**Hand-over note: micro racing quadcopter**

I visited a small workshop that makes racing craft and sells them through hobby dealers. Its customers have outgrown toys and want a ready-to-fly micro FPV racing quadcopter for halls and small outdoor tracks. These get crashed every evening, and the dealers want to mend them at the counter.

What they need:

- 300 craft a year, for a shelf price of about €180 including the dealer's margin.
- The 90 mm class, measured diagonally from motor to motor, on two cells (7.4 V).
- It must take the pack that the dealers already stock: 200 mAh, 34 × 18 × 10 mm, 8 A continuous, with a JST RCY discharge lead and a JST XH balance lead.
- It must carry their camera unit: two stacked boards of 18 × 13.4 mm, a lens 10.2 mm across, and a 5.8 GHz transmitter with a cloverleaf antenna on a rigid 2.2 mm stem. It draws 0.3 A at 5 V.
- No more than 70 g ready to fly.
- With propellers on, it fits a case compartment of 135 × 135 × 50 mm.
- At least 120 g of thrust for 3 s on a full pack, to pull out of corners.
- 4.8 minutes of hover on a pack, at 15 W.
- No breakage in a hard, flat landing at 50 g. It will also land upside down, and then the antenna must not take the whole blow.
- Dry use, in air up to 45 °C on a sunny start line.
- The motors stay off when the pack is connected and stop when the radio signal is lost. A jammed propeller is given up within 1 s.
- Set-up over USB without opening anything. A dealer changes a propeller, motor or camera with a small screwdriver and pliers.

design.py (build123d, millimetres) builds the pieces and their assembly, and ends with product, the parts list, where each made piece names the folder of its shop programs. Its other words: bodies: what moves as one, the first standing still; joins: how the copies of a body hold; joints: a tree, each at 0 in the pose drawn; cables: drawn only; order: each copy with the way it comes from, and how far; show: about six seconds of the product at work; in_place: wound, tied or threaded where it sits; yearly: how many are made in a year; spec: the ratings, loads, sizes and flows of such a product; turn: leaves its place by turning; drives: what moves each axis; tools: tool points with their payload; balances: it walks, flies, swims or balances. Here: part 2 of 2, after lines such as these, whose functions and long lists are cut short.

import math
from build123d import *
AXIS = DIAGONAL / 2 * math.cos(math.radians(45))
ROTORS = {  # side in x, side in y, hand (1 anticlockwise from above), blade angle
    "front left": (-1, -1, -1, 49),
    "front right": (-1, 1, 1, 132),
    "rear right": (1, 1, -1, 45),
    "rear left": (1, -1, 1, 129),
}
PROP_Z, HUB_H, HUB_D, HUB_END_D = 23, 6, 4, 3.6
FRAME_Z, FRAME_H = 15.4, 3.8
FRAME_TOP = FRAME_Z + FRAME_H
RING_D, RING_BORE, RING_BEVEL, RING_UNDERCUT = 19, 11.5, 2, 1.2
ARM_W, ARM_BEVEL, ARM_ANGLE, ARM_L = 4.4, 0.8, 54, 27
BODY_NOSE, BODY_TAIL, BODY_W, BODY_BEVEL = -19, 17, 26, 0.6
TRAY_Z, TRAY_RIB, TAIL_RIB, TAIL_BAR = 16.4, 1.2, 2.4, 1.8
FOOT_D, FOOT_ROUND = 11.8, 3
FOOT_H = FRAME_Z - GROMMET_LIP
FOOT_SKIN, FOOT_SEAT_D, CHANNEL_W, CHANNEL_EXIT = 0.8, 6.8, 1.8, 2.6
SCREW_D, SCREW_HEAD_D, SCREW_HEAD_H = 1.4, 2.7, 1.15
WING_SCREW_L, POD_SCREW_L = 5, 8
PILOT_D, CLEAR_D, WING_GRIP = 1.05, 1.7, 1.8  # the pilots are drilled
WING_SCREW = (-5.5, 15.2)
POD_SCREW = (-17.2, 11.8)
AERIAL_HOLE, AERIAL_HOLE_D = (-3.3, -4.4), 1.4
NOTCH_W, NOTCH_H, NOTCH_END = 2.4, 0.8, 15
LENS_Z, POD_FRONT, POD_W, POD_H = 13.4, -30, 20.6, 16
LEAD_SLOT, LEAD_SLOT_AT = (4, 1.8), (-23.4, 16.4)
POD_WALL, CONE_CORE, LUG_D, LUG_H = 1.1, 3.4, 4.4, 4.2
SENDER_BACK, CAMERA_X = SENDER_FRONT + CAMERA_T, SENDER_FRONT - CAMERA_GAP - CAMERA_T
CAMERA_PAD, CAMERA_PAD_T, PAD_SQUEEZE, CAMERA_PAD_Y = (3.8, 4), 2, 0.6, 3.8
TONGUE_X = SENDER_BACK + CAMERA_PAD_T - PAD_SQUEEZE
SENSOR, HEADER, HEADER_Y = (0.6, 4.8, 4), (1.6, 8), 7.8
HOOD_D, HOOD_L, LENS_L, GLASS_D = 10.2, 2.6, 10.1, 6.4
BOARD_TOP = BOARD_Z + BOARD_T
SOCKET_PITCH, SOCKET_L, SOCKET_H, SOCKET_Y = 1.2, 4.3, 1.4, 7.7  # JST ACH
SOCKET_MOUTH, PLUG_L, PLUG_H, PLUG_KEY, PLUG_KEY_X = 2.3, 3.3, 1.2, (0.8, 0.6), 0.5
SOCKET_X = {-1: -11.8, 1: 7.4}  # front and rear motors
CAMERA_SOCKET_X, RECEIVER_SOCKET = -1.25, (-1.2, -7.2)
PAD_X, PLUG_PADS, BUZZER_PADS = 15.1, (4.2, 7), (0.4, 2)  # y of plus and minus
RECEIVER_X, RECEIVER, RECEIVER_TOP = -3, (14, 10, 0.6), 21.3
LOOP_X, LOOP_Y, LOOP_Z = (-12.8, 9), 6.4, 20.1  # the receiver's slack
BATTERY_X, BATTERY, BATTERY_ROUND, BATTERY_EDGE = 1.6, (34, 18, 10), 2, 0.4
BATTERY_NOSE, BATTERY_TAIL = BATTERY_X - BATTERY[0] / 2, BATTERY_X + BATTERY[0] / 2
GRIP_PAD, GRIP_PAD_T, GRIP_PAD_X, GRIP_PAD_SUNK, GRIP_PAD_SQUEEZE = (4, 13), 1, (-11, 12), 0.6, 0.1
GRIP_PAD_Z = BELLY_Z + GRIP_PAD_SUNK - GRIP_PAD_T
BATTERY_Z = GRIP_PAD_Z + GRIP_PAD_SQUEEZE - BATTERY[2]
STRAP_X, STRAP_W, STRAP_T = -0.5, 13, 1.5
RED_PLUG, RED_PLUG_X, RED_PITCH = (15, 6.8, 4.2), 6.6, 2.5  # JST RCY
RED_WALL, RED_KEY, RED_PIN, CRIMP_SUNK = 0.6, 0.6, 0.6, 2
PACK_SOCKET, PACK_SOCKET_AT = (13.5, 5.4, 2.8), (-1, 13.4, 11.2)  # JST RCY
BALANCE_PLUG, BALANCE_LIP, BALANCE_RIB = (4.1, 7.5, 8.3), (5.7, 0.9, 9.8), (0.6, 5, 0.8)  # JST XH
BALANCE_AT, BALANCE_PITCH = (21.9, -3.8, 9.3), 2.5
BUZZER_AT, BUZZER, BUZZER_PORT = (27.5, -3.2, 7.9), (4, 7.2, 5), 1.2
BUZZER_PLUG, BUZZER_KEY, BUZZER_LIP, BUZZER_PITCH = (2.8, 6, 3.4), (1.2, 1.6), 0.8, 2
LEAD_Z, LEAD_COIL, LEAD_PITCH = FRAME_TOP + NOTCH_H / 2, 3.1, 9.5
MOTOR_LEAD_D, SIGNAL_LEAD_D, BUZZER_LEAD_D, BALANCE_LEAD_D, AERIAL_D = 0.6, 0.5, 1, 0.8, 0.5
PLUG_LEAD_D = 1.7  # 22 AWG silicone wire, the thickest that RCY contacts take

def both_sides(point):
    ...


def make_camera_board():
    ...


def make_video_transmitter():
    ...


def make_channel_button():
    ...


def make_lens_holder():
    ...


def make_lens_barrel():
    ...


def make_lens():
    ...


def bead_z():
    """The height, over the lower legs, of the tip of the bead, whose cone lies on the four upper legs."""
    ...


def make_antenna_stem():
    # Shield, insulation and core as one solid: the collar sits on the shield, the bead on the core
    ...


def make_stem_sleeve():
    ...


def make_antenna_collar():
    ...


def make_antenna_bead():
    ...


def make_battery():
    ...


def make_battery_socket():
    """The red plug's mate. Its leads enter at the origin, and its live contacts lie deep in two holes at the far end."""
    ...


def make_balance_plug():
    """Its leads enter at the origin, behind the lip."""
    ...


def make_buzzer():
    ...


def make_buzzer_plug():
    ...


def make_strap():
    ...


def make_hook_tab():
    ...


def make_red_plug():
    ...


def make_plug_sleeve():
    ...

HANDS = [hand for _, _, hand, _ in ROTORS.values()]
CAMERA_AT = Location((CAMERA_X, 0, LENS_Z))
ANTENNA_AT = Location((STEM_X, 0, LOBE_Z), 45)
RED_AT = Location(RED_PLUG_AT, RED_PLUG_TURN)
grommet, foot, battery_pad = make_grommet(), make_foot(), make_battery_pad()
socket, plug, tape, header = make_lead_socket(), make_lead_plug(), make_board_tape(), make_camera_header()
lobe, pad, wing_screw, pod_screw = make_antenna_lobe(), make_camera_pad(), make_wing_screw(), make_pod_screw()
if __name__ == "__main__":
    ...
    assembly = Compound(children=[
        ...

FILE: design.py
        *[Location((x, y, FRAME_Z + CAMERA_PAD[0] / 2), (0, -90, 0)) * pad for x, y in both_sides((TONGUE_X, CAMERA_PAD_Y))],  # Camera pad
        CAMERA_AT * make_camera_board(),  # Camera board-1
        *[CAMERA_AT * Pos(Y=side * HEADER_Y) * header for side in (-1, 1)],  # Camera header
        CAMERA_AT * make_video_transmitter(),  # Video transmitter-1
        CAMERA_AT * make_channel_button(),  # Channel button-1
        CAMERA_AT * make_lens_holder(),  # Lens holder-1
        CAMERA_AT * make_lens_barrel(),  # Lens barrel-1
        CAMERA_AT * make_lens(),  # Lens-1
        ANTENNA_AT * make_antenna_stem(),  # Antenna stem-1
        ANTENNA_AT * make_stem_sleeve(),  # Stem sleeve-1
        ANTENNA_AT * make_antenna_collar(),  # Antenna collar-1
        ANTENNA_AT * Pos(Z=bead_z()) * make_antenna_bead(),  # Antenna bead-1
        *[ANTENNA_AT * Rot(Z=90 * k) * lobe for k in range(4)],  # Antenna lobe
        Location((BATTERY_X, 0, BATTERY_Z)) * make_battery(),  # Battery-1
        *[Location((x, 0, GRIP_PAD_Z)) * battery_pad for x in GRIP_PAD_X],  # Battery pad
        Location(PACK_SOCKET_AT) * make_battery_socket(),  # Battery socket-1
        Location(BALANCE_AT) * make_balance_plug(),  # Balance plug-1
        Location(BUZZER_AT) * make_buzzer(),  # Buzzer-1
        Location(BUZZER_AT) * make_buzzer_plug(),  # Buzzer plug-1
        Location((STRAP_X, 0, BATTERY_Z)) * make_strap(),  # Strap-1
        Location((STRAP_X, 0, BATTERY_Z)) * make_hook_tab(),  # Hook tab-1
        RED_AT * make_red_plug(),  # Red plug-1
        RED_AT * make_plug_sleeve(),  # Plug sleeve-1
        *[Location((x, y, FRAME_TOP + WING_GRIP)) * wing_screw for x, y in both_sides(WING_SCREW)],  # Wing screw
        *[Location((x, y, FRAME_Z - LUG_H), (180, 0, 0)) * pod_screw for x, y in both_sides(POD_SCREW)],  # Pod screw
    ])


def cable(d, finish, *points):
    """A cable through points; a point may be (place, direction), else it heads from its neighbour before to the one after."""
    places = [Vector(p[0] if len(p) == 2 else p) for p in points]
    ways = [Vector(p[1]) if len(p) == 2 else (places[min(k + 1, len(places) - 1)] - places[k]).normalized() + (places[k] - places[k - 1]).normalized()
            for k, p in enumerate(points)]
    return {"d": d, "finish": finish, "through": [["frame", list(p), list(w.normalized())] for p, w in zip(places, ways)]}


def motor_lead(sx, sy, hand, pole, finish):
    """From the end cap up the foot's channel, once round the arm, and over the rail to its plug. pole: 1 for plus, -1 for minus.

    The two hands have plus on opposite terminals, so the anticlockwise motors' pairs cross before the rail.
    """
    cos, sin = math.cos(math.radians(ARM_ANGLE)), math.sin(math.radians(ARM_ANGLE))
    lane = pole * hand * sx * sy

    def way(along, aside, z):
        return Vector(-sx * (along * cos + aside * sin), sy * (aside * cos - along * sin), z)

    def at(along, aside, z):
        return Vector(sx * AXIS, sy * AXIS, 0) + way(along, aside, z)

    bend, aside = 3 * MOTOR_LEAD_D + 0.05, lane * 0.35
    low, riser, out = FOOT_SKIN + 0.35, FOOT_D / 2 - FOOT_SKIN - 0.35, FOOT_H - 0.6
    points = [(at(0.8, aside, low), way(1, 0, 0)), (at(riser - bend, aside, low), way(1, 0, 0)), (at(riser, aside, low + bend), (0, 0, 1)),
              (at(riser, aside, out - bend), (0, 0, 1)), (at(riser + bend, aside, out), way(1, 0, 0))]
    coil, pitch = LEAD_COIL, LEAD_PITCH
    for quarter in range(5):
        turn = math.radians(45 + 90 * quarter)
        points.append((at(RING_D / 2 + 2 - 0.4 * lane + pitch * quarter / 4, coil * math.sin(turn), FRAME_Z + FRAME_H / 2 - coil * math.cos(turn)),
                       way(pitch / math.tau, coil * math.cos(turn), coil * math.sin(turn))))
    x = SOCKET_X[sx] + sy * pole * SOCKET_PITCH / 2
    points += [(((x + points[-1][0].X) / 2 - sx, sy * (NOTCH_END + 1.3 + 0.3 * lane), FRAME_Z + 1.3 + 0.3 * lane), (-sx, -0.3 * sy, 0.5)),
               ((x, sy * (BODY_W / 2 - BODY_BEVEL), LEAD_Z), (0, -sy, 0)), ((x, sy * (SOCKET_Y + SOCKET_MOUTH), FRAME_TOP), (0, -sy, -0.35))]
    return cable(MOTOR_LEAD_D, finish, *points)


def camera_lead(lane, finish):
    """Out under the right wing, forward along the keel, and in through the pod's slot."""
    x, twist = CAMERA_SOCKET_X + lane * SOCKET_PITCH / 2, lane * 0.35
    slot_x, slot_z = SENDER_BACK + MOTOR_LEAD_D / 2, LEAD_SLOT_AT[1] + twist
    return cable(MOTOR_LEAD_D, finish, ((x, SOCKET_Y + SOCKET_MOUTH, FRAME_TOP), (0, 1, 0.35)), ((x, BODY_W / 2 - 0.2, LEAD_Z), (0, 1, 0)),
                 ((x, NOTCH_END, 17.2), (0, 0, -1)), ((-4.6, 15, 13.9 - twist), (-1, 0, 0)), ((-13, 15.2, 13.8 - twist), (-1, 0.1, -0.1)),
                 ((-19, 15.4 + twist, 10.6 - twist), (-1, -0.1, -0.1)), ((slot_x, 13.2 + twist, 13.8), (0, 0, 1)),
                 ((slot_x, POD_W / 2 + 0.2, slot_z), (0, -1, 0)), ((slot_x, HEADER_Y, slot_z), (0, -1, 0)))


def receiver_lead(lane, finish):
    """A slack loop round the receiver, so that the canopy lifts far enough to unplug it."""
    x, y = RECEIVER_SOCKET[0] + SOCKET_MOUTH, RECEIVER_SOCKET[1] + lane * SOCKET_PITCH
    edge, z, inward = RECEIVER_X - RECEIVER[0] / 2, RECEIVER_TOP - RECEIVER[2] / 2, lane * (SIGNAL_LEAD_D + 0.1)
    return cable(SIGNAL_LEAD_D, finish, ((x, y, BOARD_TOP + 0.9), (1, 0, 0.4)), ((4.4, -6 + inward, LOOP_Z), (1, 0.5, 0)),
                 ((LOOP_X[1] - inward, 0, LOOP_Z), (0, 1, 0)), ((3, LOOP_Y - inward, LOOP_Z), (-1, 0, 0)), ((edge, LOOP_Y - inward, LOOP_Z), (-1, 0, 0)),
                 ((LOOP_X[0] + inward, LOOP_Y / 2, LOOP_Z), (0, -1, 0.1)), ((edge, lane * SOCKET_PITCH, z), (1, 0, 0.1)))


def buzzer_lead(lane, finish):
    """One of the twisted pair from the board's pads, through the comb, to the white plug."""
    y, z = BUZZER_PADS[lane > 0], BOARD_TOP + BUZZER_LEAD_D / 2
    top = Vector(BUZZER_AT) + (0, -lane * BUZZER_PITCH / 2, BUZZER_PLUG[2])
    return cable(BUZZER_LEAD_D, finish, ((PAD_X, y, z), (1, 0, 0)), ((BODY_TAIL + TAIL_BAR, y, z), (1, 0, 0)),
                 ((23, 1, z - 0.3 + lane * 0.6), (1, -0.1, -0.2)), ((26.6 + lane * 0.4, -1.4 - lane * 0.6, z - 3), (0.5, -0.5, -1)),
                 (top, (0, 0, -1)), (top - (0, 0, BUZZER_PLUG[2]), (0, 0, -1)))


def plug_lead(lane, finish):
    """One of the thick pair: soldered flat on the board's pad, through the comb and the sleeve, to the red plug's crimp."""
    y, z = PLUG_PADS[lane > 0], BOARD_TOP + PLUG_LEAD_D / 2
    mouth, crimp = [(RED_AT * Pos(run, lane * RED_PITCH / 2, 0)).position for run in (0, RED_PLUG_X)]
    return cable(PLUG_LEAD_D, finish, ((PAD_X, y, z), (1, 0, 0)), ((BODY_TAIL + TAIL_BAR, y, z), (1, 0, 0)), (25, 7.5 + lane * 1.3, z - 0.4),
                 (mouth, (1, 0, -0.1)), (crimp, crimp - mouth))


def pack_lead(lane, finish):
    """One of the pack's 45 mm discharge leads; key down, red is on the left, as in the red plug. Unplugged, it lies folded under the right keel"""
    bend, (x, y, z) = 3 * PLUG_LEAD_D + 0.1, PACK_SOCKET_AT
    root, low, turn = BALANCE_AT[1] + BALANCE_PLUG[1] + 1.1, z + 0.4 + lane, BATTERY_TAIL + 3.4
    return cable(PLUG_LEAD_D, finish, ((BATTERY_TAIL, root, low), (1, 0, 0)), ((turn, root, low), (1, 0, 0)),
                 ((turn + bend, root + bend, low), (0, 1, 0)), ((turn, root + 2 * bend, low), (-1, 0, 0)),
                 ((10, y + 0.4 + lane * 0.9, z - 0.2 + lane * 0.6), (-1, -0.15, 0)),
                 *[((x - run, y + lane * RED_PITCH / 2, z), (-1, 0, 0)) for run in (0, CRIMP_SUNK)])


def balance_lead(lane, finish):
    """Minus, the tap between the cells, or plus, across the pack's tail to the charger's plug"""
    (x, y, z), root = BALANCE_AT, 1.2 - BATTERY[1] / 2
    return cable(BALANCE_LEAD_D, finish, ((BATTERY_TAIL, root, z + lane * BALANCE_PITCH), (1, 0, 0)),
                 *[((x, y + run, z + lane * BALANCE_PITCH), (0, 1, 0)) for run in (0, CRIMP_SUNK)])


LEAD_COLOURS = {-1: ("red plastic", "blue plastic"), 1: ("white plastic", "black plastic")}  # plus, minus
MOTOR = "coreless brushed motor 8520, 7.4 V 1.1 A, 50000 rpm, sold in handed pairs: one CW (red and blue leads), one CCW (white and black)"
CAMERA = "FPV camera 600 TVL with 5.8 GHz 25 mW transmitter and tuned cloverleaf, 5 V 0.3 A"
PACK = "lithium-polymer battery 2S 7.4 V 200 mAh 40C, with JST RCY discharge lead and JST XH balance lead"
STRAP = "hook-and-loop battery strap 13 x 75 x 1.5"
RED_PLUG_UNIT = "JST RCY 2-pin plug with heat-shrink sleeve, 3 A continuous"
BLACK_PRINT, RED_NYLON = "#23252b plastic", "#e0473c plastic"


def bought(name, material, finish, grams, **more):
    return {"bought": name, "material": material, "finish": finish, "grams": grams, **more}


def stator(k):
    cap = f"{'Motor' if HANDS[k - 1] > 0 else 'Clockwise'} end cap-{(k + 1) // 2}"
    return [f"Motor {part}-{k}" for part in ("can", "sleeve", "magnet")] + [cap] + [f"Motor {part}-{2 * k - n}" for part in ("bush", "brush") for n in (1, 0)]


def rotor(k):
    return [f"Motor {part}-{k}" for part in ("shaft", "commutator", "winding")]


def put(copies, way, travel):
    return {"put": [copies] if isinstance(copies, str) else copies, "from": way, "travel": travel}


FOUR = range(1, 5)
PROPELLER = {k: f"{'Anticlockwise' if hand > 0 else 'Clockwise'} propeller-{(k + 1) // 2}" for k, (_, _, hand, _) in zip(FOUR, ROTORS.values())}
CAMERA_PARTS = ["Camera board-1", "Camera header-1", "Camera header-2", "Video transmitter-1", "Channel button-1", "Lens holder-1", "Lens barrel-1", "Lens-1",
                "Antenna stem-1", "Stem sleeve-1", "Antenna collar-1", "Antenna bead-1", *[f"Antenna lobe-{k}" for k in FOUR]]
SOCKETS = [f"Lead socket-{k}" for k in range(1, 6)] + ["Receiver socket-1"]
PLUGS = [f"Lead plug-{k}" for k in range(1, 6)] + ["Receiver plug-1"]
ABOVE, BELOW, AHEAD, BEHIND = [0, 0, 1], [0, 0, -1], [-1, 0, 0], [1, 0, 0]

product = {
    "name": "Micro FPV racing quadcopter, 90 mm, 2S",
    "yearly": 300,
    "pieces": {
        "Frame": {"folder": "frame", "material": "PA12", "finish": BLACK_PRINT},
        "Canopy": {"folder": "canopy", "material": "PA12", "finish": "white plastic"},  # stays cooler in the sun
        "Camera pod": {"folder": "camera_pod", "material": "PA12", "finish": BLACK_PRINT},
        "Antenna guard": {"folder": "antenna_guard", "material": "PC", "finish": BLACK_PRINT},
        "Foot": {"folder": "foot", "material": "silicone", "finish": "#eceef2 plastic"},
        "Flight board": {"folder": "flight_board", "material": "FR4", "finish": "black"},
        "Board tape": {"folder": "board_tape", "material": "foam", "finish": "grey foam"},
        "Receiver tape": {"folder": "receiver_tape", "material": "foam", "finish": "grey foam"},
        "Camera pad": {"folder": "camera_pad", "material": "foam", "finish": "grey foam"},
        "Battery pad": {"folder": "battery_pad", "material": "rubber", "finish": "black rubber"},
        "Clockwise propeller": bought("propeller 57 mm CW for a 1.0 mm shaft", "PA6", RED_NYLON, 0.35),
        "Anticlockwise propeller": bought("propeller 57 mm CCW for a 1.0 mm shaft", "PA6", RED_NYLON, 0.35),
        "Grommet": bought("rubber grommet 8.3 x 11.5, groove 3.8", "rubber", "black rubber", 0.65),
        "Motor can": bought(MOTOR, "steel", "nickel", 1.55),
        "Motor sleeve": bought(MOTOR, "brass", "nickel", 0.25),
        "Motor bush": bought(MOTOR, "sintered bronze", "bronze", 0.025),
        "Motor magnet": bought(MOTOR, "neodymium", "nickel", 2.1),
        "Motor end cap": bought(MOTOR, "PA6", "white plastic", 0.1),
        "Clockwise end cap": bought(MOTOR, "PA6", "black plastic", 0.1),
        "Motor brush": bought(MOTOR, "phosphor bronze", "gold", 0.002),
        "Motor shaft": bought(MOTOR, "stainless steel 420", "steel", 0.15),
        "Motor commutator": bought(MOTOR, "copper", "copper", 0.1),
        "Motor winding": bought(MOTOR, "copper", "copper", 0.7),
        "USB socket": bought("USB micro-B socket Molex 47346", "stainless steel 304", "nickel", 0.25),
        "Lead socket": bought("JST ACH 2-pin socket, 2 A", "PA6", "white plastic", 0.03),
        "Lead plug": bought("JST ACH 2-pin plug, 2 A", "PA6", "white plastic", 0.02),
        "Receiver socket": bought("JST ACH 3-pin socket, 2 A", "PA6", "white plastic", 0.04),
        "Receiver plug": bought("JST ACH 3-pin plug, 2 A", "PA6", "white plastic", 0.03),
        "Receiver": bought("2.4 GHz receiver module with one-wire telemetry (F.Port), 3.3 V 30 mA", "FR4", "blue plastic", 0.6),
        "Camera board": bought(CAMERA, "FR4", "blue plastic", 0.7),
        "Camera header": bought(CAMERA, "PA6", "black plastic", 0.1),
        "Video transmitter": bought(CAMERA, "FR4", "blue plastic", 1.1),
        "Channel button": bought(CAMERA, "stainless steel 304", "nickel", 0.05),
        "Lens holder": bought(CAMERA, "PC", "black plastic", 0.15),
        "Lens barrel": bought(CAMERA, "PC", "black plastic", 0.7),
        "Lens": bought(CAMERA, "glass", "#3a3430 plastic", 0.15),
        "Antenna stem": bought(CAMERA, "copper", "tin", 0.4),
        "Stem sleeve": bought(CAMERA, "polyolefin", "black plastic", 0.03),
        "Antenna lobe": bought(CAMERA, "copper", "tin", 0.27),
        "Antenna collar": bought(CAMERA, "brass", "tin", 0.25),
        "Antenna bead": bought(CAMERA, "brass", "tin", 0.06),
        "Battery": bought(PACK, "lithium-polymer", "#2b3550 plastic", 13),
        "Battery socket": bought("JST RCY 2-pin socket, 3 A continuous", "PA6", "#e8392b plastic", 0.35),
        "Balance plug": bought("JST XH 3-pin plug, 3 A", "PA6", "white plastic", 0.25),
        "Buzzer": bought("active buzzer with 2-pin socket, 5 V 30 mA", "PA6", "white plastic", 0.4),
        "Buzzer plug": bought("2-pin plug, 2 mm pitch, 2 A", "PA6", "white plastic", 0.1),
        "Strap": bought(STRAP, "fabric", "#2c2f8f fabric", 0.5),
        "Hook tab": bought(STRAP, "fabric", "white plastic", 0.1),
        "Red plug": bought(RED_PLUG_UNIT, "PA6", "#e8392b plastic", 0.5),
        "Plug sleeve": bought(RED_PLUG_UNIT, "polyolefin", "#2a2d33 plastic", 0.15),
        "Wing screw": {"bought": f"TAPPING {SCREW_D}x{WING_SCREW_L}", "finish": "blackened steel"},
        "Pod screw": {"bought": f"TAPPING {SCREW_D}x{POD_SCREW_L}", "finish": "blackened steel"},
    },
    "bodies": {"frame": ["Frame-1"], **{f"{name} rotor": rotor(k) + [PROPELLER[k]] for k, name in zip(FOUR, ROTORS)}},
    "joins": [
        *[[f"Grommet-{k}", "Frame-1", "snap"] for k in FOUR],
        *[[f"Motor can-{k}", f"{holder}-{k}", "press"] for k in FOUR for holder in ("Grommet", "Foot")],
        *[[PROPELLER[k], f"Motor shaft-{k}", "press"] for k in FOUR],
        *[[f"Board tape-{k}", other, "glue"] for k in (1, 2) for other in ("Frame-1", "Flight board-1")],
        *[["Receiver tape-1", other, "glue"] for other in ("Canopy-1", "Receiver-1")],
        *[[f"{pad} pad-{k}", "Frame-1", "glue"] for pad in ("Camera", "Battery") for k in (1, 2)],
        *[[name, "Flight board-1", "solder"] for name in SOCKETS + ["USB socket-1"]],
        # Plugs hold by their sprung contacts and friction ribs, and pull out by hand
        *[[male, female, "press"] for male, female in zip(PLUGS, SOCKETS)],
        ["Buzzer plug-1", "Buzzer-1", "press"],
        # The guard pulls out with pliers, and the camera then slides out of the pod
        ["Antenna guard-1", "Camera pod-1", "press"],
        # The strap is drawn tight and closed by hook and loop
        *[["Strap-1", other, "tie"] for other in ("Frame-1", "Battery-1")],
    ],
    "joints": [{"name": name, "type": "hinge", "on": "frame", "moves": f"{name} rotor", "at": [sx * AXIS, sy * AXIS, PROP_Z], "axis": [0, 0, hand]}
               for name, (sx, sy, hand, _) in ROTORS.items()],
    # Direct drive, 1.4 mN m an ampere. On a full pack the propeller holds a motor at 31000 rpm and 2 mN m, and lifts 34 g; a hover takes 21000 rpm.
    "drives": [{"joint": name, "by": [f"Motor can-{k}", f"Motor winding-{k}"], "rated": 0.0015, "peak": 0.0025, "speed": 186000}
               for k, name in zip(FOUR, ROTORS)],
    "tools": [{"on": "Lens-1", "at": [CAMERA_X - LENS_L, 0, LENS_Z], "payload_kg": 0}],  # the camera is all that it carries
    "balances": True,  # it flies
    # Rails
    #   7.4 V (6.4 to 8.4): the pack, 8 A continuous; 2 A in a hover, 6.3 A at full throttle, 7.5 A at the current limit. Its one way in is the
    #     red RCY pair, 22 AWG to pads J7 and J8, then fuse F1 (8 A). The pair's 3 A bears a flight's mean current; more is a burst of seconds.
    #     Controller U1 holds the pack's mean over 30 s to 3 A.
    #   5 V: step-down converter U3, 2 A; 0.4 A drawn, by the camera, the buzzer and, through D7, the logic.
    #   3.3 V: regulator U4, 0.25 A; 0.07 A drawn. USB feeds it through D6; D7 keeps USB off the camera, the converter and the motors.
    #     TVS array U5 guards the USB data pair at its socket, J11.
    # Loads
    #   Motors front left, front right, rear right, rear left: 0.7 A each in a hover, 1.5 A at full throttle; MOSFETs Q1 to Q4 (5 A) with
    #     flyback diodes, sockets J1 to J4 (2 A), a 28 AWG pair each. Red (clockwise) or white (anticlockwise) is plus.
    #     Amplifiers U11 to U14 read shunts R11 to R14 by Kelvin pairs, and give 0.9 V an ampere.
    #     Controller U1 samples them in every pulse and cuts the duty at 1.8 A a motor (1.62 V), where a punch would draw 2.8 A and a blocked
    #     motor 3.9 A. Half a second at that limit is a blocked propeller, and disarms; over 1.1 A for 5 s, the limit folds back to 1.1 A.
    #     Half a second above half of 3.9 A x duty disarms too.
    #     No brakes or encoders: gyro U2, on the board, closes the loop.
    #   Camera and transmitter: 5 V 0.3 A, socket J5, red and black pair.
    #   Receiver: 3.3 V 30 mA and its two-way serial line to U1, socket J6, three leads; the pale wire is its aerial.
    #   Buzzer: 5 V 30 mA, MOSFET Q5, pads J9 and J10, the twisted pair and its white plug.
    # Warning: at 7 V (divider R6, R7) the buzzer sounds, lamp D5 beside the USB socket flashes and telemetry calls the pilot in; the motors
    #   run on. Under 6.4 V for 5 s, U1 eases the craft down over 10 s and disarms. The lamp is steady while armed.
    # Stop: on the radio's arming switch or loss of signal the firmware turns Q1 to Q4 off; R1 to R4 hold them off.
    "cables": [
        *[motor_lead(sx, sy, hand, pole, finish) for sx, sy, hand, _ in ROTORS.values() for pole, finish in zip((1, -1), LEAD_COLOURS[hand])],
        pack_lead(-1, "red plastic"), pack_lead(1, "black plastic"),
        balance_lead(-1, "black plastic"), balance_lead(0, "blue plastic"), balance_lead(1, "red plastic"),
        buzzer_lead(-1, "red plastic"), buzzer_lead(1, "black plastic"),
        plug_lead(-1, "red plastic"), plug_lead(1, "black plastic"),
        camera_lead(1, "red plastic"), camera_lead(-1, "black plastic"),
        receiver_lead(-1, "red plastic"), receiver_lead(0, "black plastic"), receiver_lead(1, "yellow plastic"),
        cable(AERIAL_D, "#f0c4bc plastic", ((*AERIAL_HOLE, RECEIVER_TOP), (0, 0, 1)), ((*AERIAL_HOLE, 23.8), (0, 0.1, 1)), (-3.1, -1.8, 27.6),
              (-2.6, 0.4, 31.6), (-1.3, 1.3, 35.4), (1.6, -1, 38), ((6, -5.8, 38.2), (1, -1, 0))),
    ],
    "order": [
        {"put": ["Frame-1"]},
        put([f"Grommet-{k}" for k in FOUR], ABOVE, 10),
        *[put(stator(k) + rotor(k), BELOW, 30) for k in FOUR],
        put([f"Foot-{k}" for k in FOUR], BELOW, 16),
        {"group": "nose", "steps": [{"put": ["Camera pod-1"]}, put(CAMERA_PARTS, BEHIND, 30), put("Antenna guard-1", ABOVE, 25)]},
        put(["Camera pad-1", "Camera pad-2"], AHEAD, 5),
        put("@nose", AHEAD, 30),
        put(["Pod screw-1", "Pod screw-2"], BELOW, 12),
        put(["Battery pad-1", "Battery pad-2"], BELOW, 10),
        put(["Board tape-1", "Board tape-2"], ABOVE, 8),
        {"group": "board", "steps": [{"put": ["Flight board-1"]}, put(SOCKETS + ["USB socket-1"], ABOVE, 5)]},
        {"put": ["@board"], "path": [[0, 0, 6], [30, 0, 0]]},
        put(["Red plug-1", "Plug sleeve-1"], BEHIND, 10),
        put("Buzzer plug-1", BEHIND, 10),
        put("Buzzer-1", BELOW, 5),
        put(PLUGS, ABOVE, 5),
        {"group": "cover", "steps": [{"put": ["Canopy-1"]}, put("Receiver tape-1", BELOW, 6), put("Receiver-1", BELOW, 6)]},
        {"put": ["@cover"], "path": [[0, 0, 3], [10, 0, 0], [0, 0, 25]]},
        put(["Wing screw-1", "Wing screw-2"], ABOVE, 10),
        *[put(PROPELLER[k], ABOVE, 20) | {"turn": {"at": [sx * AXIS, sy * AXIS, PROP_Z], "axis": ABOVE, "angle": 90}}
          for k, (sx, sy, *_) in zip(FOUR, ROTORS.values())],
        put("Battery-1", BELOW, 15),
        put(["Battery socket-1", "Balance plug-1"], BELOW, 15),
        {"put": ["Strap-1", "Hook tab-1"], "in_place": "threaded"},
    ],
    "show": [
        {"move": dict.fromkeys(ROTORS, 360), "seconds": 1.5},
        {"move": dict.fromkeys(ROTORS, 2880), "seconds": 3, "steady": True},
        {"move": {name: 4320 if sx > 0 else 3960 for name, (sx, *_) in ROTORS.items()}, "seconds": 1.5, "steady": True},
    ],
    "spec": {"grams": 63, "volts": 7.4, "watts": 15, "run_hours": 0.08,  # in a hover
             # A hard landing of 50 g: what the frame's middle and the nose then weigh
             "loads": [{"on": "Canopy-1", "newtons": 12, "way": BELOW}, {"on": "Camera pod-1", "newtons": 4, "way": BELOW}]},
}
